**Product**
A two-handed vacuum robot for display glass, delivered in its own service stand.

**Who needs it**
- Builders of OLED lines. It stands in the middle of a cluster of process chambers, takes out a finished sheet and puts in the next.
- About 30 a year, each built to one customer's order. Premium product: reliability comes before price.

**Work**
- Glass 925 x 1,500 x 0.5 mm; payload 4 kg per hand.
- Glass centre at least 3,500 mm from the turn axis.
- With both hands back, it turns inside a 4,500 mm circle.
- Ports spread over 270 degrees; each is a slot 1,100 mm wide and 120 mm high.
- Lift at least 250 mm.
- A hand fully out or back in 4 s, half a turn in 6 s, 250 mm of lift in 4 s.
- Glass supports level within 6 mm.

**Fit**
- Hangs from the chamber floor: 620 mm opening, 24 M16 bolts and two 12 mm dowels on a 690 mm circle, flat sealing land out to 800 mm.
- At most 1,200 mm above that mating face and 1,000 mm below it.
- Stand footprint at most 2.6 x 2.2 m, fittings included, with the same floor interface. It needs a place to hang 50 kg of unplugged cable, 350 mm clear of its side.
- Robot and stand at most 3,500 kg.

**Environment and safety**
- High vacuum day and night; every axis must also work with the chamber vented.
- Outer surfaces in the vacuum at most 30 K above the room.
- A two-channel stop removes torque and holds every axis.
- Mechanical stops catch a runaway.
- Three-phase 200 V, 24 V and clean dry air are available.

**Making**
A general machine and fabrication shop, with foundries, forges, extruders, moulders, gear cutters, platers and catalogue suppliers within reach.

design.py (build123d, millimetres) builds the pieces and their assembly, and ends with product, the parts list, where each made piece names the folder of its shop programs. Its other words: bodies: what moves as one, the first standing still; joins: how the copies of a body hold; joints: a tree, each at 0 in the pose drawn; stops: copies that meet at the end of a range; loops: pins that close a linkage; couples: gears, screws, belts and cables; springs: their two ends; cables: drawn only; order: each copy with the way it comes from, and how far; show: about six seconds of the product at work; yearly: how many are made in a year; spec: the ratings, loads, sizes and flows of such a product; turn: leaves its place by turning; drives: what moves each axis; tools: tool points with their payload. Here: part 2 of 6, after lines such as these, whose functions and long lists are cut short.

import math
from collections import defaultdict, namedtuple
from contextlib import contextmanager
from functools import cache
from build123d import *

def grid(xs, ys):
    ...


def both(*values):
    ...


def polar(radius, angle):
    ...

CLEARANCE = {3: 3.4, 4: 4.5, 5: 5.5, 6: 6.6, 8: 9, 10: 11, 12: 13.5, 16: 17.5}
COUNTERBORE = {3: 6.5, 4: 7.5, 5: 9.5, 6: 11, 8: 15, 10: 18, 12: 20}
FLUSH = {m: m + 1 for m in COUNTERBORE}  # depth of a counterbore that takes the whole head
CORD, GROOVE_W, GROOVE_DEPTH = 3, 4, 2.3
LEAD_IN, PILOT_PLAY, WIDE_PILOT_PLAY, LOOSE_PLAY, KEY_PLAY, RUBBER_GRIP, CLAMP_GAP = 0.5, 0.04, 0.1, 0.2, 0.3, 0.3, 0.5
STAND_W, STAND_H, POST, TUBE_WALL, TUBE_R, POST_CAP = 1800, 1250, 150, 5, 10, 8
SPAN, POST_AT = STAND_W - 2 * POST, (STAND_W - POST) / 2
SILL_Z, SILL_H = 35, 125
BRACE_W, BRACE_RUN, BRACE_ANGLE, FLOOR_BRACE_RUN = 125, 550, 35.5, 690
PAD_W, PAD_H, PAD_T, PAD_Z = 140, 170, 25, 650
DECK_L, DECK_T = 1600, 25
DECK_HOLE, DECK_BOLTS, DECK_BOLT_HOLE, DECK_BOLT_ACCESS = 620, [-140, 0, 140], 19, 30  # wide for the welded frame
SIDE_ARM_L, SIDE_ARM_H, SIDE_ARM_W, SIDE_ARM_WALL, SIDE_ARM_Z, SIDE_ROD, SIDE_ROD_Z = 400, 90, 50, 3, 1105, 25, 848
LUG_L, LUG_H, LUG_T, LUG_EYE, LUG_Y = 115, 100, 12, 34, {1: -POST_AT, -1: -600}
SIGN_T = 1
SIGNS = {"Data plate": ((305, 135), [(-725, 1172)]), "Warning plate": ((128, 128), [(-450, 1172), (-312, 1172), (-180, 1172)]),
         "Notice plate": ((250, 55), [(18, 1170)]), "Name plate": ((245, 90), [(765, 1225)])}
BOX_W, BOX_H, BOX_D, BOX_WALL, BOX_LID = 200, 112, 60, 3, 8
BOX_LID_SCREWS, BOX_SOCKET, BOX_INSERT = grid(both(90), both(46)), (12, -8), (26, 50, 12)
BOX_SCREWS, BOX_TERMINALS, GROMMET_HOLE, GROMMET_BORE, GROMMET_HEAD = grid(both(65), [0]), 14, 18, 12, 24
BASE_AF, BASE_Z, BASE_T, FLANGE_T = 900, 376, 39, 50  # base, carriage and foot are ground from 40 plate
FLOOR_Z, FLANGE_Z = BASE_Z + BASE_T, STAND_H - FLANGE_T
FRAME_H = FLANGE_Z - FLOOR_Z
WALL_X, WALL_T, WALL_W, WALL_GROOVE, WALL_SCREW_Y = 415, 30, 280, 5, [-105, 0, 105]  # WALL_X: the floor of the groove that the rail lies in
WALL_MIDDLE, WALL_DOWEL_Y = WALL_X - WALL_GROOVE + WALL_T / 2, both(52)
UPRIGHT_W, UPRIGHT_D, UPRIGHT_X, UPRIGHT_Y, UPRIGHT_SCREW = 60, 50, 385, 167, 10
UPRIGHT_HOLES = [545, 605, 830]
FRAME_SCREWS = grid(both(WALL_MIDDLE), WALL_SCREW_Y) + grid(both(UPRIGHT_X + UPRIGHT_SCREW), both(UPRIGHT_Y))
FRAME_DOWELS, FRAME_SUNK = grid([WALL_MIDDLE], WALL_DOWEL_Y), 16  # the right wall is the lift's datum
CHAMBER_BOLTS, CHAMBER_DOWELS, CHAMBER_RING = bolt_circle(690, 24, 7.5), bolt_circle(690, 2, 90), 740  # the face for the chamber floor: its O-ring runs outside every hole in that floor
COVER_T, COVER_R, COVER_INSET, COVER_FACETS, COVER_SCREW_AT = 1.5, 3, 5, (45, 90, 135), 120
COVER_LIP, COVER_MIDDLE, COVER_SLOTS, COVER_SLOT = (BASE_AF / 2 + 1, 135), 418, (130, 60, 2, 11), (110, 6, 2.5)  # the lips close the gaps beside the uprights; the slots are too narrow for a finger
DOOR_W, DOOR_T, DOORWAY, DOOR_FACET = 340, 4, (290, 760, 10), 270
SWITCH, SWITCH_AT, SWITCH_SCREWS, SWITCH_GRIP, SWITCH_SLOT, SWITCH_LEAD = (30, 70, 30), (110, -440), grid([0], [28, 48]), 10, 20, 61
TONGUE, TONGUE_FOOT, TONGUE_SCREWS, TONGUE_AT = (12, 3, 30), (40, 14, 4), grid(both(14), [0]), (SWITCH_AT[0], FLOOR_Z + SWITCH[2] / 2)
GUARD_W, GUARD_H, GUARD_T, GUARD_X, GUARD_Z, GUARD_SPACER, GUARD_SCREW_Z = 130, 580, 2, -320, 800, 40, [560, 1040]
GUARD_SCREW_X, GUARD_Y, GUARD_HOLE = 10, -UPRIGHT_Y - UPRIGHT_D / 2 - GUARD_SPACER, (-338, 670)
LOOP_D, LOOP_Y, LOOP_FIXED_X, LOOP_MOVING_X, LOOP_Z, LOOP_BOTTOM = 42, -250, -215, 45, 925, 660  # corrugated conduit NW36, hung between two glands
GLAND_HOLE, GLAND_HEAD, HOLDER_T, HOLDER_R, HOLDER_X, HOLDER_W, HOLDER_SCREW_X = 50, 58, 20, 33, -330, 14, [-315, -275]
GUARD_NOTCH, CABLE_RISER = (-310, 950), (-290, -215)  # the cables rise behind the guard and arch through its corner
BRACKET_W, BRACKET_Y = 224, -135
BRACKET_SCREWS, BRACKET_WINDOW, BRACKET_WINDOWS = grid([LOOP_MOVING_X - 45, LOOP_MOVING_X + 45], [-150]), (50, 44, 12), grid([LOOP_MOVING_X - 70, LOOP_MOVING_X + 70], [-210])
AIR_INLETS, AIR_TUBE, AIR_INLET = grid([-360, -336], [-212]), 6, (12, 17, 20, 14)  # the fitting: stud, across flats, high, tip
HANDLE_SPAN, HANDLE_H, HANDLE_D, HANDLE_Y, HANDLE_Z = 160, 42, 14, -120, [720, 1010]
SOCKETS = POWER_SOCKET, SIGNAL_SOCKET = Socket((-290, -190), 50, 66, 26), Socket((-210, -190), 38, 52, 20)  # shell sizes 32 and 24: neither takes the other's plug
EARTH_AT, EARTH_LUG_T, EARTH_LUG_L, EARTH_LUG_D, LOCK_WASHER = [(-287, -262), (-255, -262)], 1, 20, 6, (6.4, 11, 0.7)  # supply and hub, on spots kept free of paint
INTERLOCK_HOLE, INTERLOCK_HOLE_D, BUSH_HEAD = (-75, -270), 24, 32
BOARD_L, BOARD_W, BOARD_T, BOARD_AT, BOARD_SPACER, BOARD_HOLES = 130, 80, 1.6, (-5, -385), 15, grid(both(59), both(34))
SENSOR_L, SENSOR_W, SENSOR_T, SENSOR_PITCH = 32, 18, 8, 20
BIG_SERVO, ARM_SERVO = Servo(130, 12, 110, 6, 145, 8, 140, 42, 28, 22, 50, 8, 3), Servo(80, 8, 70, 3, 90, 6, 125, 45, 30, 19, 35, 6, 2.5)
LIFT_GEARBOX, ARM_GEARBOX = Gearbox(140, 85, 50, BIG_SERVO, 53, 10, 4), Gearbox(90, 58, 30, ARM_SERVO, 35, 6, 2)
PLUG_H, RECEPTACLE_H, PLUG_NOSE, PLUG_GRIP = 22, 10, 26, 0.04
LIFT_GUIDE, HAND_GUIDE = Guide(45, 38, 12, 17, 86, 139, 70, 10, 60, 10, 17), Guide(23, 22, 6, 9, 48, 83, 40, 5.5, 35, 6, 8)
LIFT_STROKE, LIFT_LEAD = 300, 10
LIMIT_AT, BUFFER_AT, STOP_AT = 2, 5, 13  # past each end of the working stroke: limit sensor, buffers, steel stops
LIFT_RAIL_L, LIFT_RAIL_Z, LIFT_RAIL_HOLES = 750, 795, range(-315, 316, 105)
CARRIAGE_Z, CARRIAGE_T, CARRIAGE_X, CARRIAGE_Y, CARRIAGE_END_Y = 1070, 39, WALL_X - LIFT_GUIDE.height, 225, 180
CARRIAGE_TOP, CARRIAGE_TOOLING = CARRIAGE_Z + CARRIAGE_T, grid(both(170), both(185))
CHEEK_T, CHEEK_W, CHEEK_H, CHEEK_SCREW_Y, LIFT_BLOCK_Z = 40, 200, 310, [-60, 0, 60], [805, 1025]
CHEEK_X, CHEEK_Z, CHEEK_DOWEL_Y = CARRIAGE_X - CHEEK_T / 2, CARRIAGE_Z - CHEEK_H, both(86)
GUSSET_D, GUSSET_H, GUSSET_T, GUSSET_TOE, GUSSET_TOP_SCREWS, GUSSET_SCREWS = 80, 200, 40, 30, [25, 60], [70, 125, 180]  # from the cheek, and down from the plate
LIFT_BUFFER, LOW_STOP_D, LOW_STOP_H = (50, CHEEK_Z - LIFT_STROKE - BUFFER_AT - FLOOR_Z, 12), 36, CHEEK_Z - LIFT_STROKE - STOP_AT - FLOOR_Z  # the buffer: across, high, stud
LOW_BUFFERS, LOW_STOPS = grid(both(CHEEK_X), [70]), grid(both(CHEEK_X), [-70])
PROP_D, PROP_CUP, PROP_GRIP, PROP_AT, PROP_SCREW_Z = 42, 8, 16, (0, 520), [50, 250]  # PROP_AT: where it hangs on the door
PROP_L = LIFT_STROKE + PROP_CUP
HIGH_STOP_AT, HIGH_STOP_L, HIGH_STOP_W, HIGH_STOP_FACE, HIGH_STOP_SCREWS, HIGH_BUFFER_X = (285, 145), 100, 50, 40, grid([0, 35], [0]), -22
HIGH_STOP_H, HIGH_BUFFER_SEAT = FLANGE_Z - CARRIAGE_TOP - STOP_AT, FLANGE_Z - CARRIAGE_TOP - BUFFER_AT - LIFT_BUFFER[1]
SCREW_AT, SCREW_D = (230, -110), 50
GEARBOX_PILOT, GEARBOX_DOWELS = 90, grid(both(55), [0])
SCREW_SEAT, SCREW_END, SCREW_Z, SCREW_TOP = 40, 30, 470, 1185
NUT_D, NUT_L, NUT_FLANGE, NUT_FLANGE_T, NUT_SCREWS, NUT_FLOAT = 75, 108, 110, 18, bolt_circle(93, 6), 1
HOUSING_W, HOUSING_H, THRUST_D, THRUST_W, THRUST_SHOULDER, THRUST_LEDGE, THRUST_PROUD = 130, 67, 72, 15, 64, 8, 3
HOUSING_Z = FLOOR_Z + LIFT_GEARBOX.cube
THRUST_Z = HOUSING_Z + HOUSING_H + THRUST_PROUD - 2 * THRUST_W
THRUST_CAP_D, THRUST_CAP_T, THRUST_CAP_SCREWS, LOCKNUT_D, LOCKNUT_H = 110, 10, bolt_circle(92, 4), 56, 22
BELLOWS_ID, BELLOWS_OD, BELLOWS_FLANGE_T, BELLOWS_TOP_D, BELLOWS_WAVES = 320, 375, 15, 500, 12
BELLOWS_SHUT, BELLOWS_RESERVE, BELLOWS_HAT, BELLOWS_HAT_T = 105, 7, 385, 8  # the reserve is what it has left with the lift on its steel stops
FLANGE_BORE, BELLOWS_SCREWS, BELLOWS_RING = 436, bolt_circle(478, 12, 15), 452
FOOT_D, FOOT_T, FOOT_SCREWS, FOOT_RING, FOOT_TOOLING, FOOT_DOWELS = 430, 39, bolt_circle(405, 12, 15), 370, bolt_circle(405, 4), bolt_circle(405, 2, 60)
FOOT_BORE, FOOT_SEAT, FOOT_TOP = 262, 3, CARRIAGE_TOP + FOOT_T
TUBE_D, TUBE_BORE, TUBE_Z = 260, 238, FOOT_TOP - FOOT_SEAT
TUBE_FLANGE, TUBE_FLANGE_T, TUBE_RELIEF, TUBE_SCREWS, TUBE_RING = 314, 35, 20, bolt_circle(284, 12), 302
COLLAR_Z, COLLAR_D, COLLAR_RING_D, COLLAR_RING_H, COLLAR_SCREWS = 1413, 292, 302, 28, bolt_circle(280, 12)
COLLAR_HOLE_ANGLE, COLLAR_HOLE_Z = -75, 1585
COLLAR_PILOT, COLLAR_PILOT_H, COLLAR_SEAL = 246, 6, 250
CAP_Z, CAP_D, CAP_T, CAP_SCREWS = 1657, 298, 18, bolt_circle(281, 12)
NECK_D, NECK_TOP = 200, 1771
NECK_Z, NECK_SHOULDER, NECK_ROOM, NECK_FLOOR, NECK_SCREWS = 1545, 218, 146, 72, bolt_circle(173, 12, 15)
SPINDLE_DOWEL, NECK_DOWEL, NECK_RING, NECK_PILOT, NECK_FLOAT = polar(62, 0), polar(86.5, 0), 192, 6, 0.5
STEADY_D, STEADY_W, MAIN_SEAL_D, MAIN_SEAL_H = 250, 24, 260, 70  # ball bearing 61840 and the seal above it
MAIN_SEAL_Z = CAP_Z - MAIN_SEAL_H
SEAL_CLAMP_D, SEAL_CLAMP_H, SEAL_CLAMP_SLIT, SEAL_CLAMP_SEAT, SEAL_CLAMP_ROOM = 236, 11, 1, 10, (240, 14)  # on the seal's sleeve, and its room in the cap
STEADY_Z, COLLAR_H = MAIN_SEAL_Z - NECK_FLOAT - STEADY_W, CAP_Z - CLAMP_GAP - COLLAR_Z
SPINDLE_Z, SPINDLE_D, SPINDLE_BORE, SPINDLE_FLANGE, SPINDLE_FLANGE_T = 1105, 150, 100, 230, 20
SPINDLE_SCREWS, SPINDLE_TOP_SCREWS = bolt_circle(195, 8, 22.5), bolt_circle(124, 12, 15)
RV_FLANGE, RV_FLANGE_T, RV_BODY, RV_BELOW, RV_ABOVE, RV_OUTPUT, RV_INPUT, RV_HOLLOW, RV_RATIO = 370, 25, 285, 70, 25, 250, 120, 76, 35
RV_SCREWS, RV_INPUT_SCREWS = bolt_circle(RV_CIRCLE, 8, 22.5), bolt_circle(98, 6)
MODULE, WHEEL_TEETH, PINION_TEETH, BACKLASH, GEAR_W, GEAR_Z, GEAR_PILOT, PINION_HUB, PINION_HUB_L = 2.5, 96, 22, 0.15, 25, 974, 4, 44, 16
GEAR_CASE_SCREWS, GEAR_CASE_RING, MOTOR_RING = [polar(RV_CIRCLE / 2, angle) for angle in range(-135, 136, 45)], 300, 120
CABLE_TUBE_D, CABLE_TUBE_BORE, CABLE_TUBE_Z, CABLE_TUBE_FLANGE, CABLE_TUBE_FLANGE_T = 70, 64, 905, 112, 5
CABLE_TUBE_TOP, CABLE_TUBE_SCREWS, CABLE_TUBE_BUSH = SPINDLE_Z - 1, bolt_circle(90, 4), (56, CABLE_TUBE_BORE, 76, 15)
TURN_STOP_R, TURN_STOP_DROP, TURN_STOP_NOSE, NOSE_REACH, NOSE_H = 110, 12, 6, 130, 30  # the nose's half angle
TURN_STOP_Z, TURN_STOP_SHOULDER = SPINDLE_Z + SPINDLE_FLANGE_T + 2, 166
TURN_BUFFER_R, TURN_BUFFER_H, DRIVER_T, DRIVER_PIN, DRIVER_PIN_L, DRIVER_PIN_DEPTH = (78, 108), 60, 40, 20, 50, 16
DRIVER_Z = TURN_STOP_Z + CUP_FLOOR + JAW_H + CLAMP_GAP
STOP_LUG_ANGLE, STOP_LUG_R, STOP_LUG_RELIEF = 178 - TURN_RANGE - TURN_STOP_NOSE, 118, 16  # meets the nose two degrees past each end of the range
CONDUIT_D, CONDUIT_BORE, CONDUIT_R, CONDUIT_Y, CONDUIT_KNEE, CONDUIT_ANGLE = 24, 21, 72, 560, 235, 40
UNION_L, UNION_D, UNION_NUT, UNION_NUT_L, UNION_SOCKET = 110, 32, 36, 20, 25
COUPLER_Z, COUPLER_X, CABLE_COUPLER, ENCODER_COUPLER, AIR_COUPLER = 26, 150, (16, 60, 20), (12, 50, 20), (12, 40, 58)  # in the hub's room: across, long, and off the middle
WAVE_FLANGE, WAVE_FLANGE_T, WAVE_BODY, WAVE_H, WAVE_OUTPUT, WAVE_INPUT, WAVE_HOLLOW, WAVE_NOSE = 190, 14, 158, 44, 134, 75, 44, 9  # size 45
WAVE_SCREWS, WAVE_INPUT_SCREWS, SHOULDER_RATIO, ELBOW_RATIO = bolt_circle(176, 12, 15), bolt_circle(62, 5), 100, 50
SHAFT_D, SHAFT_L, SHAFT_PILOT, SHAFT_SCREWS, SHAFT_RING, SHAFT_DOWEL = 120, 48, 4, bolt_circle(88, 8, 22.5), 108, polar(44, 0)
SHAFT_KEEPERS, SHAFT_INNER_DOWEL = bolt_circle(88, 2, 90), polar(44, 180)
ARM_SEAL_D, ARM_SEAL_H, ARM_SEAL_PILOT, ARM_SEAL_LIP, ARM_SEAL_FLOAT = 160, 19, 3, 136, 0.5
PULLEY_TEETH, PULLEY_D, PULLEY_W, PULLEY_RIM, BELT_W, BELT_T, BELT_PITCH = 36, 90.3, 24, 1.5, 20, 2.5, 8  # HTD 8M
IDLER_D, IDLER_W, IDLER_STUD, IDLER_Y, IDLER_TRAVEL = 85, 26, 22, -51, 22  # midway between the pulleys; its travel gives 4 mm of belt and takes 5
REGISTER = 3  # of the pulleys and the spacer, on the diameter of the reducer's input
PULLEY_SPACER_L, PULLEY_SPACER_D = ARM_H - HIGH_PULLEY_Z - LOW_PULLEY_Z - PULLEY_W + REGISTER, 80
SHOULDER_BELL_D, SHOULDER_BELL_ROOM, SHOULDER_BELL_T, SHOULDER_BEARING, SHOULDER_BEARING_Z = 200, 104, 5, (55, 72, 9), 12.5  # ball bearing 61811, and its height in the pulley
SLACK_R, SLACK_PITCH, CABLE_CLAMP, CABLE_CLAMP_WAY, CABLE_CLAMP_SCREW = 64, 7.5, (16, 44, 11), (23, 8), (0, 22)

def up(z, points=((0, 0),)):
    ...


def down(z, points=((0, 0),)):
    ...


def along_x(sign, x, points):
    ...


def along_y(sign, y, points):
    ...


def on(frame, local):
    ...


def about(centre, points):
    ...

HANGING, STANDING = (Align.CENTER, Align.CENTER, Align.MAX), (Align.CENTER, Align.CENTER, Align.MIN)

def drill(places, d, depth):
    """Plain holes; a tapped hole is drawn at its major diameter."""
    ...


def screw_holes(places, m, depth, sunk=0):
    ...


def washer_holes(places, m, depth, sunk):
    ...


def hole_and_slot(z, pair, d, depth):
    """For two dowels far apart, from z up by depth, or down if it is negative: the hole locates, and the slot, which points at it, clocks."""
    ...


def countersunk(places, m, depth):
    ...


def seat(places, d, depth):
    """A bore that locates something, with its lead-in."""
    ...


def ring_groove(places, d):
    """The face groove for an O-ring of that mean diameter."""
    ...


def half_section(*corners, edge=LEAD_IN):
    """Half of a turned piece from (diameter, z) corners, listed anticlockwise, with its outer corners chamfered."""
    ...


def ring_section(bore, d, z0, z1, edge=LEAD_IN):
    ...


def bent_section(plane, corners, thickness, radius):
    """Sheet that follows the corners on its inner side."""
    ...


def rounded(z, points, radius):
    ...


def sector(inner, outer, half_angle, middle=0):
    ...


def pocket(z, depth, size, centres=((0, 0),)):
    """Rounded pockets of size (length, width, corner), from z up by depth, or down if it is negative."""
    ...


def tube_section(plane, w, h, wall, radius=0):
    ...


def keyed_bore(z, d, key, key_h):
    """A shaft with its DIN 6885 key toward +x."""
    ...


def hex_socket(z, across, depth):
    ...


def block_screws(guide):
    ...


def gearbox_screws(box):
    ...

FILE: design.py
@cache
def make_ball_nut():
    with BuildPart() as nut:
        revolve(half_section((SCREW_D + 0.1, -NUT_FLANGE_T), (NUT_FLANGE, -NUT_FLANGE_T), (NUT_FLANGE, 0), (NUT_D - PILOT_PLAY, 0),
                             (NUT_D - PILOT_PLAY, NUT_L - NUT_FLANGE_T), (SCREW_D + 0.1, NUT_L - NUT_FLANGE_T)), Axis.Z)
        screw_holes(up(0, NUT_SCREWS), 10, NUT_FLANGE_T)
    return nut.part


@cache
def make_locknut():
    with BuildPart() as nut:
        revolve(half_section((SCREW_SEAT, 0), (LOCKNUT_D, 0), (LOCKNUT_D, LOCKNUT_H - 2), (SCREW_D, LOCKNUT_H - 2), (SCREW_D, LOCKNUT_H), (SCREW_SEAT, LOCKNUT_H)), Axis.Z)
        with PolarLocations(LOCKNUT_D / 2, 4):
            Box(5, 6, LOCKNUT_H, align=STANDING, mode=Mode.SUBTRACT)
    return nut.part


BELLOWS_Z, BELLOWS_TAPS = FOOT_TOP + BELLOWS_FLANGE_T, (down(0, FOOT_SCREWS), 8, BELLOWS_FLANGE_T)
BELLOWS_L = BELLOWS_SHUT + BELLOWS_RESERVE + STOP_AT


@cache
def make_bellows_top_flange():
    """Shaped like a hat, to give the bellows its length."""
    under, wall = BELLOWS_Z + BELLOWS_L - STAND_H, BELLOWS_HAT + 2 * BELLOWS_HAT_T
    with BuildPart() as flange:
        revolve(half_section((BELLOWS_HAT, 0), (BELLOWS_TOP_D, 0), (BELLOWS_TOP_D, BELLOWS_FLANGE_T), (wall, BELLOWS_FLANGE_T), (wall, under + BELLOWS_HAT_T), (BELLOWS_ID, under + BELLOWS_HAT_T),
                             (BELLOWS_ID, under), (BELLOWS_HAT, under)), Axis.Z)
        screw_holes(up(BELLOWS_FLANGE_T, BELLOWS_SCREWS), 8, BELLOWS_FLANGE_T)
    return flange.part


@cache
def make_bellows_bottom_flange():
    with BuildPart() as flange:
        revolve(ring_section(BELLOWS_ID, FOOT_D, 0, BELLOWS_FLANGE_T), Axis.Z)
        drill(*BELLOWS_TAPS)
    return flange.part


@cache
def make_bellows_core():
    """Fewer and thicker leaves than it has."""
    step = BELLOWS_L / (2 * BELLOWS_WAVES)
    outer = [((BELLOWS_ID + 6, BELLOWS_OD)[k % 2], k * step) for k in range(2 * BELLOWS_WAVES + 1)]
    with BuildPart() as core:
        revolve(half_section(*outer, *[(d - 6, z) for d, z in reversed(outer)], edge=0), Axis.Z)
    return core.part


RV_TOP, RV_SPLIT, RV_NOSE = SPINDLE_Z - CARRIAGE_Z, -30, GEAR_Z + GEAR_W - GEAR_PILOT - CARRIAGE_Z
RV_RECESS = CABLE_TUBE_TOP - CABLE_TUBE_FLANGE_T - CARRIAGE_Z
RV_TUBE_TAPS, RV_CASE_TAPS = (up(RV_RECESS, CABLE_TUBE_SCREWS), 4, 9), (down(-RV_FLANGE_T, GEAR_CASE_SCREWS), 8, 20)
RV_OUTPUT_TAPS, RV_INPUT_TAPS = (up(RV_TOP, SPINDLE_SCREWS), 12, 24), (down(RV_NOSE, RV_INPUT_SCREWS), 8, 18)


@cache
def make_turn_reducer_case():
    """The flange bears on the carriage at z = 0."""
    pilot = RV_BODY - PILOT_PLAY
    with BuildPart() as case:
        revolve(half_section((RV_INPUT + 0.1, -RV_BELOW), (pilot, -RV_BELOW), (pilot, -RV_FLANGE_T), (RV_FLANGE, -RV_FLANGE_T), (RV_FLANGE, 0), (pilot, 0), (pilot, RV_ABOVE),
                             (RV_OUTPUT + 0.1, RV_ABOVE), (RV_OUTPUT + 0.1, RV_SPLIT - 0.1), (RV_INPUT + 0.1, RV_SPLIT - 0.1)), Axis.Z)
        screw_holes(up(0, RV_SCREWS), 12, RV_FLANGE_T)
        drill(*RV_CASE_TAPS)
    return case.part


@cache
def make_turn_reducer_output():
    with BuildPart() as output:
        revolve(half_section((RV_HOLLOW, RV_SPLIT), (RV_OUTPUT, RV_SPLIT), (RV_OUTPUT, RV_TOP + 4), (SPINDLE_FLANGE, RV_TOP + 4), (SPINDLE_FLANGE, RV_TOP), (CABLE_TUBE_FLANGE, RV_TOP),
                             (CABLE_TUBE_FLANGE, RV_RECESS), (RV_HOLLOW, RV_RECESS)), Axis.Z)
        drill(*RV_OUTPUT_TAPS)
        drill(*RV_TUBE_TAPS)
    return output.part


@cache
def make_turn_reducer_input():
    with BuildPart() as ring:
        revolve(ring_section(RV_HOLLOW, RV_INPUT - PILOT_PLAY, RV_NOSE, RV_SPLIT - 0.5), Axis.Z)
        drill(*RV_INPUT_TAPS)
    return ring.part


WAVE_SPLIT = 28
WAVE_OUTPUT_TAPS, WAVE_KEEPER_TAPS = (down(SHAFT_PILOT, SHAFT_SCREWS), 10, 20), (down(SHAFT_PILOT, SHAFT_KEEPERS), 6, 16)
WAVE_INPUT_TAPS = (up(WAVE_H + WAVE_NOSE, WAVE_INPUT_SCREWS), 5, 18)


@cache
def make_wave_case():
    """The circular spline with its flange, which bears on the arm at z = 0; the output looks to -z."""
    pilot = ARM_SEAL_D - LOOSE_PLAY
    with BuildPart() as case:
        revolve(half_section((WAVE_OUTPUT + 0.1, -ARM_SEAL_PILOT), (pilot, -ARM_SEAL_PILOT), (pilot, 0), (WAVE_FLANGE, 0), (WAVE_FLANGE, WAVE_FLANGE_T), (WAVE_BODY, WAVE_FLANGE_T),
                             (WAVE_BODY, WAVE_H), (WAVE_INPUT + 0.1, WAVE_H), (WAVE_INPUT + 0.1, WAVE_SPLIT + 0.1), (WAVE_OUTPUT + 0.1, WAVE_SPLIT + 0.1)), Axis.Z)
        screw_holes(up(WAVE_FLANGE_T, WAVE_SCREWS), 6, WAVE_FLANGE_T)
    return case.part


@cache
def make_wave_output():
    with BuildPart() as output:
        revolve(half_section((WAVE_HOLLOW, SHAFT_PILOT), (SHAFT_D, SHAFT_PILOT), (SHAFT_D, 0), (WAVE_OUTPUT, 0), (WAVE_OUTPUT, WAVE_SPLIT), (WAVE_HOLLOW, WAVE_SPLIT)), Axis.Z)
        drill(*WAVE_OUTPUT_TAPS)
        drill(*WAVE_KEEPER_TAPS)
        drill(down(SHAFT_PILOT, [SHAFT_INNER_DOWEL]), 8, 10)
    return output.part


@cache
def make_wave_input():
    with BuildPart() as generator:
        revolve(ring_section(WAVE_HOLLOW, WAVE_INPUT - PILOT_PLAY, WAVE_SPLIT + 0.5, WAVE_H + WAVE_NOSE), Axis.Z)
        drill(*WAVE_INPUT_TAPS)
    return generator.part


PULLEY_TAP = (along_y(1, PULLEY_D / 2, [(0, PULLEY_W / 2)]), 6, PULLEY_D / 2 - 8)


@cache
def make_pulley(hollow):
    """One flange each, on opposite sides of a belt: the belt goes on over the drive pulley, and the reducer's pulley into its loop."""
    with BuildPart() as pulley:
        with BuildSketch():
            Circle(PULLEY_D / 2)
            with PolarLocations(PULLEY_D / 2 - 0.8, PULLEY_TEETH):
                Circle(2.6, mode=Mode.SUBTRACT)
        extrude(amount=PULLEY_W)
        with Locations(up(PULLEY_W - PULLEY_RIM if hollow else 0)):
            Cylinder(PULLEY_D / 2 + 3, PULLEY_RIM, align=STANDING)
        if hollow:
            drill(up(PULLEY_W), WAVE_HOLLOW, PULLEY_W)
            seat(down(0), WAVE_INPUT, REGISTER)
            revolve(ring_section(PULLEY_SPACER_D + 1, PULLEY_D + 1, 0, 1, 0), Axis.Z, mode=Mode.SUBTRACT)
            screw_holes(up(PULLEY_W, WAVE_INPUT_SCREWS), 5, PULLEY_W, FLUSH[5])
        else:
            extrude(keyed_bore(0, ARM_SERVO.shaft, ARM_SERVO.key, ARM_SERVO.key_h + KEY_PLAY), PULLEY_W, mode=Mode.SUBTRACT)
            drill(*PULLEY_TAP)
    return pulley.part


SHOULDER_PULLEY_SEAT = SHOULDER_BEARING_Z - 1 - 5  # of its screws, whose heads lie under the bearing


@cache
def make_shoulder_pulley():
    """The bearing that takes the belt's pull sits inside it, in an N7 seat."""
    bore, d, _ = SHOULDER_BEARING
    with BuildPart() as pulley:
        add(make_pulley(True))
        seat(up(PULLEY_W), d - 0.02, PULLEY_W - SHOULDER_BEARING_Z)
        drill(up(SHOULDER_BEARING_Z), (bore + d) / 2 + 1, CLAMP_GAP)
        drill(up(SHOULDER_BEARING_Z, WAVE_INPUT_SCREWS), COUNTERBORE[5], SHOULDER_BEARING_Z - SHOULDER_PULLEY_SEAT)
    return pulley.part


@cache
def make_cable_clamp():
    """Its way for the three leads runs along x through the origin."""
    with BuildPart() as clamp:
        with Locations((0, -CABLE_CLAMP_WAY[0] / 2 - 3)):
            Box(*CABLE_CLAMP, align=(Align.CENTER, Align.MIN, Align.MIN))
        Box(CABLE_CLAMP[0], *CABLE_CLAMP_WAY, align=STANDING, mode=Mode.SUBTRACT)
        screw_holes(up(CABLE_CLAMP[2], [CABLE_CLAMP_SCREW]), 4, CABLE_CLAMP[2], FLUSH[4])
    return clamp.part


def belt_outline(span, grow, idler):
    """Round both pulleys, and behind the idler that bends the -y run in."""
    r, back = PULLEY_D / 2 + grow, IDLER_D / 2 + BELT_T - grow
    lean = math.degrees(math.asin((r + back) / math.hypot(span / 2, IDLER_Y)) + math.atan(2 * IDLER_Y / span)) if idler else 0
    with BuildSketch() as outline:
        with BuildLine():
            left, right = CenterArc((0, 0), r, 90, 180 + lean), CenterArc((span, 0), r, -90 - lean, 180 + lean)
            Line(right @ 1, left @ 0)
            if idler:
                bend = CenterArc((span / 2, IDLER_Y), back, 90 - lean, 2 * lean)
                Line(left @ 1, bend @ 1)
                Line(bend @ 0, right @ 0)
            else:
                Line(left @ 1, right @ 0)
        make_face()
    return outline.sketch


@cache
def make_belt(span, idler):
    """Its back only: the teeth that lie in the pulleys' grooves are not drawn."""
    with BuildPart() as belt:
        extrude(belt_outline(span, BELT_T, idler), BELT_W, dir=(0, 0, 1))
        extrude(belt_outline(span, 0, idler), BELT_W, dir=(0, 0, 1), mode=Mode.SUBTRACT)
    return belt.part


@cache
def make_idler():
    """The roller turns on two sealed bearings round its stud; drawn as one."""
    with BuildPart() as idler:
        revolve(half_section((0, -IDLER_STUD), (12, -IDLER_STUD), (12, 0), (24, 0), (24, 2), (IDLER_D, 2), (IDLER_D, IDLER_W + 2), (0, IDLER_W + 2)), Axis.Z)
        hex_socket(IDLER_W + 2, 8, 8)
    return idler.part


@cache
def make_conduit_union():
    with BuildPart() as union:
        Cylinder(UNION_D / 2, UNION_L, align=STANDING)
        with BuildSketch(Plane.XY, Plane.XY.offset(UNION_L - UNION_NUT_L)):
            RegularPolygon(UNION_NUT / 2, 6, major_radius=False)
        extrude(amount=UNION_NUT_L)
        drill(up(UNION_L), CONDUIT_BORE, UNION_L)
        seat(up(UNION_L) + down(0), CONDUIT_D, UNION_SOCKET)
    return union.part


COUPLER_FOOT, COUPLER_SCREW = (16, 30, 3), (0, 15)


@cache
def make_coupler(d, length):
    """Both halves, mated and lying along x, in their clip."""
    with BuildPart() as coupler:
        with Locations((0, COUPLER_FOOT[1] / 2 - 7)):
            Box(*COUPLER_FOOT, align=STANDING)
        Box(COUPLER_FOOT[0], 8, COUPLER_Z, align=STANDING)
        with Locations((0, 0, COUPLER_Z)):
            Cylinder(d / 2, length, rotation=(0, 90, 0))
        screw_holes(up(COUPLER_FOOT[2], [COUPLER_SCREW]), 4, COUPLER_FOOT[2])
    return coupler.part


SENSOR_SCREWS, SENSOR_SUNK = grid(both(SENSOR_PITCH / 2), [0]), 3.5


@cache
def make_sensor():
    with BuildPart() as sensor:
        Box(SENSOR_L, SENSOR_W, SENSOR_T, align=STANDING)
        screw_holes(up(SENSOR_T, SENSOR_SCREWS), 3, SENSOR_T, SENSOR_SUNK)
    return sensor.part


def socket_screws(size):
    return grid(both(size.square), both(size.square))


@cache
def make_socket(size):
    """A keyed circular socket, its flange's back at z = 0."""
    with BuildPart() as socket:
        with BuildSketch():
            RectangleRounded(size.flange, size.flange, 6)
        extrude(amount=4)
        revolve(ring_section(0, size.d - 3, -20, 26), Axis.Z)
        drill(up(26), size.d - 8, 16)
        with Locations((size.d / 2 - 4, 0, 10)):
            Box(3, 3, 15, align=STANDING)
        screw_holes(up(4, socket_screws(size)), 4, 4)
    return socket.part


HANDLE_TAPS = (down(0, grid(both(HANDLE_SPAN / 2), [0])), 6, 14)


@cache
def make_handle():
    with BuildPart() as handle:
        with BuildLine(Plane.XZ) as path:
            FilletPolyline((-HANDLE_SPAN / 2, 0), (-HANDLE_SPAN / 2, HANDLE_H), (HANDLE_SPAN / 2, HANDLE_H), (HANDLE_SPAN / 2, 0), radius=22)
        with BuildSketch():
            with Locations((-HANDLE_SPAN / 2, 0)):
                Circle(HANDLE_D / 2)
        sweep(path=path.line)
        drill(*HANDLE_TAPS)
    return handle.part


BOX_TAPS = (up(BOX_D, BOX_LID_SCREWS), 4, 14)


@cache
def make_interlock_box():
    with BuildPart() as box:
        with BuildSketch():
            RectangleRounded(BOX_W, BOX_H, 12)
        extrude(amount=BOX_D)
        pocket(BOX_D, BOX_WALL - BOX_D, (BOX_W - 2 * BOX_WALL, BOX_H - 2 * BOX_WALL, 9))
        with Locations(up(0, BOX_LID_SCREWS)):
            Cylinder(8, BOX_D, align=STANDING)
        drill(*BOX_TAPS)
        screw_holes(up(BOX_WALL, BOX_SCREWS), 5, BOX_WALL)
        drill(up(BOX_WALL), GROMMET_HEAD + 2, BOX_WALL)
    return box.part


@cache
def make_interlock_lid():
    with BuildPart() as lid:
        with BuildSketch():
            RectangleRounded(BOX_W, BOX_H, 12)
        extrude(amount=BOX_LID)
        chamfer(lid.edges().group_by(Axis.Z)[-1], 2)
        with Locations(up(BOX_LID, [BOX_SOCKET])):
            Box(*BOX_INSERT, align=STANDING)
        with Locations(up(0, [BOX_SOCKET])):
            Box(44, 50, BOX_TERMINALS, align=HANGING)
        screw_holes(up(BOX_LID, BOX_LID_SCREWS), 4, BOX_LID, FLUSH[4])
    return lid.part


@cache
def make_interlock_plug():
    with BuildPart() as plug:
        with BuildSketch():
            RectangleRounded(36, 62, 6)
        extrude(amount=55)
        chamfer(plug.edges().group_by(Axis.Z)[-1], 4)
        Box(BOX_INSERT[0] - PLUG_GRIP, *BOX_INSERT[1:], align=STANDING, mode=Mode.SUBTRACT)
    return plug.part


@cache
def make_grommet():
    """Its head bears on the wall at z = 0, and its barb snaps behind it."""
    with BuildPart() as grommet:
        revolve(half_section((GROMMET_BORE, -TUBE_WALL - 3), (GROMMET_HOLE - 1.5, -TUBE_WALL - 3), (GROMMET_HOLE + 1.2, -TUBE_WALL), (GROMMET_HOLE, -TUBE_WALL), (GROMMET_HOLE, 0),
                             (GROMMET_HEAD, 0), (GROMMET_HEAD - 2, 2.5), (GROMMET_BORE, 2.5), edge=0), Axis.Z)
    return grommet.part


@cache
def make_bush(bore, hole, head, length):
    """Rubber, pushed into its hole until the head bears at z = 0."""
    with BuildPart() as bush:
        revolve(half_section((bore, -length), (hole + RUBBER_GRIP, -length), (hole + RUBBER_GRIP, 0), (head, 0), (head, 3), (bore, 3)), Axis.Z)
    return bush.part


@cache
def make_earth_lug():
    with BuildPart() as lug:
        with BuildSketch():
            Circle(EARTH_LUG_D)
            Rectangle(EARTH_LUG_D - 2, EARTH_LUG_L, align=(Align.CENTER, Align.MIN))
            Circle(CLEARANCE[6] / 2, mode=Mode.SUBTRACT)
        extrude(amount=EARTH_LUG_T)
        with Locations((0, EARTH_LUG_L, 0)):
            Box(EARTH_LUG_D, EARTH_LUG_L / 2, EARTH_LUG_D, align=(Align.CENTER, Align.MAX, Align.MIN))
    return lug.part


# ======== Stand

POST_L = STAND_H - 2 * POST_CAP


@cache
def make_stand_post():
    with BuildPart() as post:
        extrude(tube_section(Plane.XY, POST, POST, TUBE_WALL, TUBE_R), POST_L)
    return post.part


@cache
def make_post_cap():
    with BuildPart() as cap:
        with BuildSketch():
            RectangleRounded(POST, POST, TUBE_R)
            Circle(CLEARANCE[16] / 2, mode=Mode.SUBTRACT)
        extrude(amount=POST_CAP)
    return cap.part


@cache
def make_top_rail():
    with BuildPart() as rail:
        extrude(tube_section(Plane.YZ, POST, POST, TUBE_WALL, TUBE_R), SPAN / 2, both=True)
        drill(up(POST / 2, grid(DECK_BOLTS, [0])), DECK_BOLT_HOLE, TUBE_WALL)
        drill(down(-POST / 2, grid(DECK_BOLTS, [0])), DECK_BOLT_ACCESS, TUBE_WALL)
    return rail.part


@cache
def make_bottom_rail():
    with BuildPart() as rail:
        extrude(tube_section(Plane.YZ, POST, SILL_H, TUBE_WALL, TUBE_R), SPAN / 2, both=True)
        drill(along_y(-1, -POST / 2, BOX_SCREWS), 5, TUBE_WALL)
        drill(along_y(-1, -POST / 2, [(0, 0)]), GROMMET_HOLE, POST)
    return rail.part

def brace_length(run, angle):
    """Along the middle of a knee brace whose long edge spans run."""
    return run / math.cos(math.radians(angle)) - BRACE_W / math.sin(math.radians(2 * angle))


@cache
def make_brace(run, angle, depth):
    """Along x, with its long edge on +y; the -x end stands on the rail."""
    length = brace_length(run, angle)
    with BuildPart() as brace:
        extrude(tube_section(Plane.YZ, BRACE_W, depth, TUBE_WALL, TUBE_R), length, both=True)
        split(bisect_by=Plane((-length / 2, 0, 0), z_dir=(*polar(1, 90 - angle), 0)))
        split(bisect_by=Plane((length / 2, 0, 0), z_dir=(*polar(1, 180 - angle), 0)))
        drill(along_y(-1, -BRACE_W / 2, [(0, 0)]), 7, TUBE_WALL)  # vent
    return brace.part


@cache
def make_post_pad():
    with BuildPart() as pad:
        Box(PAD_W, PAD_H, PAD_T, align=STANDING)
        drill(up(PAD_T, grid(both(45), both(65))), 12, PAD_T)
    return pad.part


@cache
def make_side_arm():
    with BuildPart() as arm:
        extrude(tube_section(Plane.YZ, SIDE_ARM_W, SIDE_ARM_H, SIDE_ARM_WALL, 2 * SIDE_ARM_WALL), SIDE_ARM_L)
        drill(down(-SIDE_ARM_H / 2, [(SIDE_ARM_L / 2, 0)]), 7, SIDE_ARM_WALL)  # vent
    return arm.part


@cache
def make_side_arm_cap():
    with BuildPart() as cap:
        with BuildSketch():
            RectangleRounded(SIDE_ARM_H + 8, SIDE_ARM_W + 8, 6)
        extrude(amount=POST_CAP)
    return cap.part


@cache
def make_side_rod():
    with BuildPart() as rod:
        Box(SIDE_ARM_L + POST_CAP, SIDE_ROD, SIDE_ROD, align=(Align.MIN, Align.CENTER, Align.CENTER))
    return rod.part


@cache
def make_lashing_lug():
    eye = (LUG_L - LUG_EYE, -20)
    with BuildPart() as lug:
        with BuildSketch():
            Polygon((0, -LUG_H / 2), (eye[0], eye[1] - LUG_EYE), *about(eye, [polar(LUG_EYE, 65)]), (0, LUG_H / 2), align=None)
            with Locations(eye):
                Circle(LUG_EYE)
                Circle(LUG_EYE / 2, mode=Mode.SUBTRACT)
        extrude(amount=LUG_T)
    return lug.part


@cache
def make_deck_plate():
    """One half; the whole is wider than the cutting table."""
    with BuildPart() as deck:
        with BuildSketch():
            Rectangle(DECK_L, STAND_W / 2 - 1, align=(Align.CENTER, Align.MIN))
            with Locations((0, -1)):
                Circle(DECK_HOLE / 2, mode=Mode.SUBTRACT)
        extrude(amount=DECK_T)
        screw_holes(up(DECK_T, about((0, -1), CHAMBER_BOLTS[:12])), 16, DECK_T)
        drill(up(DECK_T, about((0, -1), CHAMBER_DOWELS[:1])), 12, DECK_T)
        drill(up(DECK_T, grid(DECK_BOLTS, [POST_AT - 1])), 16, DECK_T)
    return deck.part


@cache
def make_sign(name):
    with BuildPart() as sign:
        with BuildSketch():
            RectangleRounded(*SIGNS[name][0], 3)
        extrude(amount=SIGN_T)
    return sign.part


# ======== Base frame and lift

def octagon():
    with BuildSketch() as outline:
        RegularPolygon(BASE_AF / 2, 8, major_radius=False, rotation=22.5)
        fillet(outline.vertices(), 20)
    return outline.sketch


def cover_screws(z, out=0, facets=(*COVER_FACETS, *(180 + facet for facet in COVER_FACETS))):
    return [Rot(0, 0, facet) * place for facet in facets for place in along_x(1, BASE_AF / 2 + out, grid(both(COVER_SCREW_AT), [z]))]


BASE_DOWELS = [FRAME_DOWELS, about(SCREW_AT, [(-y, x) for x, y in GEARBOX_DOWELS])]

SOCKET_SCREWS = [p for socket in SOCKETS for p in about(socket.at, socket_screws(socket))]


@cache
def make_base_plate():
    """Ground flat: the right wall and the lift's gearbox stand on it on dowels, and the left wall sets itself by the carriage."""
    with BuildPart() as plate:
        extrude(octagon(), BASE_T)
        for socket in SOCKETS:
            drill(up(BASE_T, [socket.at]), socket.d, BASE_T)
        drill(up(BASE_T, [INTERLOCK_HOLE]), INTERLOCK_HOLE_D, BASE_T)
        screw_holes(down(0, FRAME_SCREWS + LOW_STOPS), 12, BASE_T)
        screw_holes(down(0, about(SCREW_AT, gearbox_screws(LIFT_GEARBOX))), 10, BASE_T)
        for pair in BASE_DOWELS:
            drill(up(BASE_T, pair), 10, 15)
        drill(down(0, SOCKET_SCREWS), 4, 10)
        drill(down(0, AIR_INLETS), AIR_INLET[0], BASE_T)
        drill(up(BASE_T, LOW_BUFFERS), LIFT_BUFFER[2], 20)
        drill(up(BASE_T, EARTH_AT), 6, 12)
        drill(up(BASE_T, about(BOARD_AT, BOARD_HOLES)), 4, 8)
        drill(up(BASE_T, about(SWITCH_AT, SWITCH_SCREWS)), 5, 12)
        drill(cover_screws(BASE_T / 2), 6, 14)
    return plate.part


@cache
def make_chamber_flange():
    with BuildPart() as flange:
        extrude(octagon(), FLANGE_T)
        seat(up(FLANGE_T), FLANGE_BORE, FLANGE_T)
        ring_groove(up(FLANGE_T), BELLOWS_RING)
        ring_groove(up(FLANGE_T), CHAMBER_RING)
        drill(up(FLANGE_T, CHAMBER_BOLTS), 16, 32)
        drill(up(FLANGE_T, CHAMBER_DOWELS), 12, 20)
        drill(up(FLANGE_T, BELLOWS_SCREWS), 8, 18)
        washer_holes(up(FLANGE_T, FRAME_SCREWS), 12, FLANGE_T, FRAME_SUNK)
        drill(down(0, FRAME_DOWELS), 10, 16)
        drill(cover_screws(FLANGE_T / 2), 6, 14)
    return flange.part


@cache
def make_frame_wall():
    """Lying: x is its height, and the floor of the rail's groove is at z = 0."""
    middle = WALL_X - WALL_MIDDLE
    with BuildPart() as wall:
        with Locations(up(WALL_GROOVE)):
            Box(FRAME_H, WALL_W, WALL_T, align=HANGING)
        chamfer(wall.edges().filter_by(Axis.Z), 2)
        Box(FRAME_H, LIFT_GUIDE.rail_w + LOOSE_PLAY / 2, WALL_GROOVE, align=STANDING, mode=Mode.SUBTRACT)
        drill(up(0, grid([LIFT_RAIL_Z - FLOOR_Z - FRAME_H / 2 + x for x in LIFT_RAIL_HOLES], [0])), 12, WALL_T)
        screw_holes(up(WALL_GROOVE, grid([z + dz - FLOOR_Z - FRAME_H / 2 for z in HANDLE_Z for dz in both(HANDLE_SPAN / 2)], [HANDLE_Y])), 6, WALL_T)
        for sign in (-1, 1):
            drill(along_x(sign, sign * FRAME_H / 2, grid(WALL_SCREW_Y, [middle])), 12, 24)
            drill(along_x(sign, sign * FRAME_H / 2, grid(WALL_DOWEL_Y, [middle])), 10, 16)
    return wall.part


LIFT_SENSOR_Z = [CARRIAGE_TOP + LIMIT_AT, CARRIAGE_Z - LIFT_STROKE - LIMIT_AT]


@cache
def make_frame_upright():
    """About its middle, as the front left one stands."""
    middle = FLOOR_Z + FRAME_H / 2
    with BuildPart() as upright:
        Box(UPRIGHT_W, UPRIGHT_D, FRAME_H)
        drill(up(FRAME_H / 2, [(-UPRIGHT_SCREW, 0)]) + down(-FRAME_H / 2, [(-UPRIGHT_SCREW, 0)]), 12, 24)
        drill(along_y(-1, -UPRIGHT_D / 2, grid([GUARD_SCREW_X], [z - middle for z in GUARD_SCREW_Z])), 6, 12)
        drill(along_y(-1, -UPRIGHT_D / 2, grid([-GUARD_SCREW_X], [z - middle for z in UPRIGHT_HOLES])), 8, 12)
        drill(along_x(1, UPRIGHT_W / 2, grid([0], [z + dz - middle for z in LIFT_SENSOR_Z for dz in both(SENSOR_PITCH / 2)])), 3, 9)
    return upright.part


COVER_Z = BASE_Z + COVER_INSET
COVER_H, COVER_SCREW_Z = STAND_H - COVER_INSET - COVER_Z, [BASE_T / 2 - COVER_INSET, FLANGE_Z + FLANGE_T / 2 - COVER_Z]


@cache
def make_cover(front):
    """Nothing that moves comes within 79 mm of its slots. The front one stands turned half round, and has a doorway in its middle."""
    corners = [polar(BASE_AF / 2 / math.cos(math.pi / 8), 22.5 + 45 * k) for k in range(4)]
    facets = [Plane((*polar(BASE_AF / 2, facet), 0), (*polar(1, facet + 90), 0), (*polar(1, facet), 0)) for facet in COVER_FACETS]
    with BuildPart() as cover:
        extrude(bent_section(Plane.XY, [COVER_LIP, *corners, (-COVER_LIP[0], COVER_LIP[1])], COVER_T, COVER_R), COVER_H, dir=(0, 0, 1))
        with BuildSketch(*(facets[::2] if front else facets)):
            with Locations((0, COVER_MIDDLE)):
                with GridLocations(*COVER_SLOTS):
                    RectangleRounded(*COVER_SLOT)
        extrude(amount=2 * COVER_T, both=True, mode=Mode.SUBTRACT)
        if front:
            with BuildSketch(facets[1]):
                with Locations((0, COVER_MIDDLE)):
                    RectangleRounded(*DOORWAY)
            extrude(amount=2 * COVER_T, both=True, mode=Mode.SUBTRACT)
        screw_holes([place for z in COVER_SCREW_Z for place in cover_screws(z, COVER_T, COVER_FACETS)], 6, COVER_T)
    return cover.part


@cache
def make_base_door():
    """Lying, outer face up: y runs up from the cover's foot. The switch's tongue and the prop are screwed on from inside."""
    taps = about(TONGUE_AT, TONGUE_SCREWS) + about(PROP_AT, grid([0], PROP_SCREW_Z))
    with BuildPart() as door:
        with BuildSketch():
            with Locations((0, COVER_H / 2)):
                RectangleRounded(DOOR_W, COVER_H, 10)
        extrude(amount=DOOR_T)
        screw_holes(up(DOOR_T, grid(both(COVER_SCREW_AT), COVER_SCREW_Z)), 6, DOOR_T)
        drill(down(0, [(x, z - COVER_Z) for x, z in taps]), 4, DOOR_T)
    return door.part


@cache
def make_door_switch():
    """Stands on the base plate; the tongue enters at y = 0."""
    width, length, height = SWITCH
    with BuildPart() as switch:
        Box(width, length, height, align=(Align.CENTER, Align.MIN, Align.MIN))
        with Locations((0, 0, height / 2)):
            Box(TONGUE[0] + 1, SWITCH_SLOT, TONGUE[1] + 1, align=(Align.CENTER, Align.MIN, Align.CENTER), mode=Mode.SUBTRACT)
        screw_holes(up(height, SWITCH_SCREWS), 5, height, height - SWITCH_GRIP)
    return switch.part


@cache
def make_door_tongue():
    with BuildPart() as tongue:
        Box(*TONGUE_FOOT, align=STANDING)
        Box(*TONGUE, align=STANDING)
        screw_holes(up(TONGUE_FOOT[2], TONGUE_SCREWS), 4, TONGUE_FOOT[2])
    return tongue.part


@cache
def make_lift_prop():
    """Its cup goes over the right low stop, under the raised carriage; until then it hangs on the door."""
    with BuildPart() as prop:
        Cylinder(PROP_D / 2, PROP_L, align=STANDING)
        drill(down(0), LOW_STOP_D + 1, PROP_CUP)
        screw_holes(along_y(1, PROP_D, grid([0], PROP_SCREW_Z)), 4, 2 * PROP_D, 1.5 * PROP_D - PROP_GRIP)
    return prop.part


GUARD_SCREWS = grid([GUARD_SCREW_X - UPRIGHT_X - GUARD_X], [z - GUARD_Z for z in GUARD_SCREW_Z])
GUARD_HOLDER_SCREWS = grid([x - GUARD_X for x in HOLDER_SCREW_X], [LOOP_Z + HOLDER_T / 2 - GUARD_Z])


@cache
def make_cable_guard():
    notch = (GUARD_NOTCH[0] - GUARD_X, GUARD_NOTCH[1] - GUARD_Z)
    with BuildPart() as guard:
        with BuildSketch() as outline:
            Rectangle(GUARD_W, GUARD_H)
            with Locations(notch):
                Rectangle(GUARD_W, GUARD_H, align=(Align.MIN, Align.MIN), mode=Mode.SUBTRACT)
            fillet(outline.vertices(), 5)
            with Locations((20, -10)):
                RectangleRounded(36, 100, 10, mode=Mode.SUBTRACT)
        extrude(amount=GUARD_T)
        screw_holes(up(GUARD_T, GUARD_SCREWS + GUARD_HOLDER_SCREWS + about((-GUARD_X, -GUARD_Z), [GUARD_HOLE])), 6, GUARD_T)
    return guard.part


@cache
def make_loop_holder():
    """On the guard's face: carries the gland at the standing end of the cable loop."""
    face, gland = GUARD_Y - GUARD_T, (LOOP_FIXED_X, LOOP_Y)
    with BuildPart() as holder:
        with BuildSketch() as plan:
            with Locations((HOLDER_X, face)):
                Rectangle(LOOP_FIXED_X - HOLDER_X, HOLDER_W, align=(Align.MIN, Align.MAX))
            with Locations(gland):
                Circle(HOLDER_R)
            fillet(plan.vertices().filter_by(lambda v: HOLDER_X < v.X < LOOP_FIXED_X), 6)
        extrude(amount=HOLDER_T)
        seat(up(HOLDER_T, [gland]), GLAND_HOLE, HOLDER_T)
        drill(along_y(1, face, grid(HOLDER_SCREW_X, [HOLDER_T / 2])), 6, HOLDER_W)
    return holder.part


@cache
def make_loop_bracket():
    """Under the gear case: carries the gland at the moving end. The cables arch over from it and go down through the windows."""
    left, right, front = LOOP_MOVING_X - BRACKET_W / 2, LOOP_MOVING_X + BRACKET_W / 2, LOOP_Y - HOLDER_R
    with BuildPart() as bracket:
        extrude(rounded(0, [(left, front), (right, front), (right, BRACKET_Y), (left, BRACKET_Y)], 12), HOLDER_T)
        seat(up(HOLDER_T, [(LOOP_MOVING_X, LOOP_Y)]), GLAND_HOLE, HOLDER_T)
        pocket(0, HOLDER_T, BRACKET_WINDOW, BRACKET_WINDOWS)
        screw_holes(down(0, BRACKET_SCREWS), 6, HOLDER_T)
    return bracket.part


@cache
def make_interface_board():
    with BuildPart() as board:
        Box(BOARD_L, BOARD_W, BOARD_T, align=STANDING)
        drill(up(BOARD_T, BOARD_HOLES), 4.3, BOARD_T)
    return board.part


@cache
def make_screw_housing():
    """The bore that centres it on the gearbox is wide enough for the locknut's socket spanner."""
    with BuildPart() as housing:
        with BuildSketch():
            RectangleRounded(HOUSING_W, HOUSING_W, 10)
        extrude(amount=HOUSING_H)
        drill(down(0), THRUST_SHOULDER, HOUSING_H)
        seat(down(0), GEARBOX_PILOT, THRUST_Z - THRUST_LEDGE - HOUSING_Z)
        seat(up(HOUSING_H), THRUST_D, 2 * THRUST_W - THRUST_PROUD)
        screw_holes(up(HOUSING_H, gearbox_screws(LIFT_GEARBOX)), 10, HOUSING_H, FLUSH[10])
        drill(up(HOUSING_H, THRUST_CAP_SCREWS), 6, 14)
    return housing.part


@cache
def make_thrust_cap():
    """Bears on the outer rings alone, clear of the housing."""
    recess, bore = THRUST_PROUD - CLAMP_GAP, THRUST_D + LOOSE_PLAY
    with BuildPart() as cap:
        revolve(half_section((THRUST_SHOULDER, recess), (bore, recess), (bore, 0), (THRUST_CAP_D, 0), (THRUST_CAP_D, THRUST_CAP_T), (THRUST_SHOULDER, THRUST_CAP_T)), Axis.Z)
        screw_holes(up(THRUST_CAP_T, THRUST_CAP_SCREWS), 6, THRUST_CAP_T)
    return cap.part


@cache
def make_low_stop():
    with BuildPart() as stop:
        Cylinder(LOW_STOP_D / 2, LOW_STOP_H, align=STANDING)
        drill(down(0), 12, 24)
    return stop.part


@cache
def make_high_stop():
    """Its buffer stands on the lower step and meets the chamber flange first."""
    with BuildPart() as stop:
        Box(HIGH_STOP_L, HIGH_STOP_W, HIGH_BUFFER_SEAT, align=STANDING)
        with Locations(((HIGH_STOP_L - HIGH_STOP_FACE) / 2, 0)):
            Box(HIGH_STOP_FACE, HIGH_STOP_W, HIGH_STOP_H, align=STANDING)
        drill(up(HIGH_BUFFER_SEAT, [(HIGH_BUFFER_X, 0)]), LIFT_BUFFER[2], 20)
        drill(down(0, HIGH_STOP_SCREWS), 10, 19)
    return stop.part


CHEEK_SCREWS = grid(both(CHEEK_X), CHEEK_SCREW_Y) + grid(both(*(CARRIAGE_X - CHEEK_T - x for x in GUSSET_TOP_SCREWS)), [0])
CHEEK_DOWELS = grid(both(CHEEK_X), CHEEK_DOWEL_Y)
CARRIAGE_STOP_SCREWS = [(sign * x, sign * y) for x, y in about(HIGH_STOP_AT, HIGH_STOP_SCREWS) for sign in (-1, 1)]


def carriage_outline():
    end = CARRIAGE_X - CLAMP_GAP
    half = [(end, -CARRIAGE_END_Y), (end, CARRIAGE_END_Y), (130, CARRIAGE_Y), (-130, CARRIAGE_Y)]
    return rounded(0, half + [(-x, -y) for x, y in half], 4)


@cache
def make_carriage_plate(stock=0):
    """The ball nut has room in its hole, and is tightened where the screw puts it."""
    with BuildPart() as plate:
        extrude(carriage_outline(), CARRIAGE_T)
        seat(down(0), RV_BODY - 2 * stock, CARRIAGE_T)
        seat(down(0, [SCREW_AT]), NUT_D + NUT_FLOAT, CARRIAGE_T)
        drill(down(0, RV_SCREWS), 12, 26)
        drill(down(0, about(SCREW_AT, NUT_SCREWS)), 10, 20)
        drill(down(0, CHEEK_DOWELS), 8, 13)
        drill(up(CARRIAGE_T, FOOT_DOWELS), 8, 12)
        screw_holes(up(CARRIAGE_T, CHEEK_SCREWS), 16, CARRIAGE_T)
        screw_holes(up(CARRIAGE_T, CARRIAGE_TOOLING), 6, CARRIAGE_T)
        screw_holes(up(CARRIAGE_T, FOOT_SCREWS), 8, CARRIAGE_T)
        screw_holes(up(CARRIAGE_T, CARRIAGE_STOP_SCREWS), 10, CARRIAGE_T)
    return plate.part


LIFT_BLOCK_SCREWS = [p for z in LIFT_BLOCK_Z for p in about((z - CHEEK_Z, 0), block_screws(LIFT_GUIDE))]
CHEEK_GUSSET_SCREWS = grid([CHEEK_H - z for z in GUSSET_SCREWS], [0])


@cache
def make_carriage_cheek():
    """Lying: x is its height, and the blocks' face is at z = 0."""
    with BuildPart() as cheek:
        Box(CHEEK_H, CHEEK_W, CHEEK_T, align=(Align.MIN, Align.CENTER, Align.MIN))
        chamfer(cheek.edges().filter_by(Axis.Z), 2)
        screw_holes(up(CHEEK_T, LIFT_BLOCK_SCREWS), 10, CHEEK_T, FLUSH[10])
        screw_holes(down(0, CHEEK_GUSSET_SCREWS), 12, CHEEK_T, FLUSH[12])
        drill(along_x(1, CHEEK_H, grid(CHEEK_SCREW_Y, [CHEEK_T / 2])), 16, 24)
        drill(along_x(1, CHEEK_H, grid(CHEEK_DOWEL_Y, [CHEEK_T / 2])), 8, 12)
    return cheek.part


@cache
def make_carriage_gusset():
    """Lying: x runs from the cheek, and y up to the plate at y = 0."""
    with BuildPart() as gusset:
        with BuildSketch():
            Polygon((0, 0), (0, -GUSSET_H), (GUSSET_TOE, -GUSSET_H), (GUSSET_D, -GUSSET_TOE), (GUSSET_D, 0), align=None)
        extrude(amount=GUSSET_T / 2, both=True)
        drill(along_x(-1, 0, grid([-z for z in GUSSET_SCREWS], [0])), 12, 22)
        drill(along_y(1, 0, grid(GUSSET_TOP_SCREWS, [0])), 16, 24)
    return gusset.part


# ======== Column and turn drive

@cache
def make_tube_foot(stock=0):
    """Dowelled to the carriage; its recess centres the lift tube, and the lug left in its bore meets the turn stop."""
    floor, bore = FOOT_T - FOOT_SEAT, FOOT_BORE / 2
    with BuildPart() as foot:
        Cylinder(FOOT_D / 2, FOOT_T, align=STANDING)
        with BuildSketch():
            Circle(bore)
            add(sector(STOP_LUG_R, bore + 1, STOP_LUG_ANGLE, 180), mode=Mode.SUBTRACT)
            for side in (-1, 1):
                with Locations(Rot(0, 0, 180 + side * STOP_LUG_ANGLE) * Pos(bore - STOP_LUG_RELIEF / 2, side * STOP_LUG_RELIEF / 2)):
                    SlotCenterToCenter(STOP_LUG_RELIEF, STOP_LUG_RELIEF)
        extrude(amount=FOOT_T, mode=Mode.SUBTRACT)
        seat(up(FOOT_T), TUBE_FLANGE - 2 * stock, FOOT_SEAT)
        ring_groove(up(floor), TUBE_RING)
        ring_groove(up(FOOT_T), FOOT_RING)
        countersunk(down(0, TUBE_SCREWS), 8, floor)
        screw_holes(up(FOOT_T, FOOT_SCREWS), 8, FOOT_T)
        screw_holes(up(FOOT_T, FOOT_TOOLING), 6, FOOT_T)
        hole_and_slot(0, FOOT_DOWELS, 8, 13)
    return foot.part


@cache
def make_lift_tube():
    """Turned whole, with a pilot at each end; nothing in the column is welded."""
    top, flange, pilot = COLLAR_Z - TUBE_Z, TUBE_FLANGE - WIDE_PILOT_PLAY, COLLAR_PILOT - WIDE_PILOT_PLAY
    ring, end = top - COLLAR_RING_H, top + COLLAR_PILOT_H - CLAMP_GAP
    with BuildPart() as tube:
        revolve(half_section((FOOT_BORE, 0), (flange, 0), (flange, TUBE_FLANGE_T), (COLLAR_RING_D, TUBE_FLANGE_T), (COLLAR_RING_D, top), (pilot, top),
                             (pilot, end), (TUBE_BORE, end), (TUBE_BORE, TUBE_RELIEF), (FOOT_BORE, TUBE_RELIEF)), Axis.Z)
        revolve(ring_section(TUBE_D, TUBE_FLANGE, TUBE_FLANGE_T, ring, 0), Axis.Z, mode=Mode.SUBTRACT)
        drill(down(0, TUBE_SCREWS), 8, 17)
        screw_holes(up(top, COLLAR_SCREWS), 6, COLLAR_RING_H)
    return tube.part


@cache
def make_collar():
    """The main seal stands proud of it, and the cap clamps the seal on its shoulder; the steady bearing floats beneath."""
    steady, seal, ring, recess = STEADY_Z - COLLAR_Z, MAIN_SEAL_Z - COLLAR_Z, COLLAR_H - COLLAR_RING_H, COLLAR_SEAL + GROOVE_W
    with BuildPart() as collar:
        revolve(half_section((TUBE_BORE, COLLAR_PILOT_H), (COLLAR_PILOT, COLLAR_PILOT_H), (COLLAR_PILOT, GROOVE_DEPTH), (recess, GROOVE_DEPTH), (recess, 0), (COLLAR_D, 0), (COLLAR_D, ring),
                             (COLLAR_RING_D, ring), (COLLAR_RING_D, COLLAR_H), (MAIN_SEAL_D, COLLAR_H), (MAIN_SEAL_D, seal), (STEADY_D, seal), (STEADY_D, steady), (TUBE_BORE, steady)), Axis.Z)
        drill(up(COLLAR_H, CAP_SCREWS) + down(0, COLLAR_SCREWS), 6, 14)
        drill(on(Rot(0, 0, COLLAR_HOLE_ANGLE), along_x(1, COLLAR_D / 2, [(0, COLLAR_HOLE_Z - COLLAR_Z)])), 8, 8)
    return collar.part


@cache
def make_seal_cap():
    """Bears on the seal's housing, and clears the clamp of its sleeve."""
    bore, (room, height) = NECK_D + 4, SEAL_CLAMP_ROOM
    with BuildPart() as cap:
        revolve(half_section((room, 0), (CAP_D, 0), (CAP_D, CAP_T), (bore, CAP_T), (bore, height), (room, height), edge=1), Axis.Z)
        screw_holes(up(CAP_T, CAP_SCREWS), 6, CAP_T, FLUSH[6])
    return cap.part


def driver_pins(radius, z):
    return along_y(1, radius, [(0, z)]) + along_y(-1, -radius, [(0, z)])


@cache
def make_spindle():
    length, flange, top, shoulder = NECK_Z - SPINDLE_Z, SPINDLE_FLANGE - PILOT_PLAY, SPINDLE_D - PILOT_PLAY, TURN_STOP_Z + TURN_STOP_DROP - SPINDLE_Z
    with BuildPart() as spindle:
        revolve(half_section((SPINDLE_BORE, 0), (flange, 0), (flange, SPINDLE_FLANGE_T), (TURN_STOP_SHOULDER, SPINDLE_FLANGE_T), (TURN_STOP_SHOULDER, shoulder), (top, shoulder),
                             (top, length), (SPINDLE_BORE, length)), Axis.Z)
        screw_holes(down(0, SPINDLE_SCREWS), 12, SPINDLE_FLANGE_T)
        drill(up(length, SPINDLE_TOP_SCREWS), 10, 22)
        drill(up(length, [SPINDLE_DOWEL]), 8, 12)
        drill(driver_pins(SPINDLE_D / 2, DRIVER_Z + DRIVER_T / 2 - SPINDLE_Z), DRIVER_PIN, DRIVER_PIN_DEPTH)
    return spindle.part
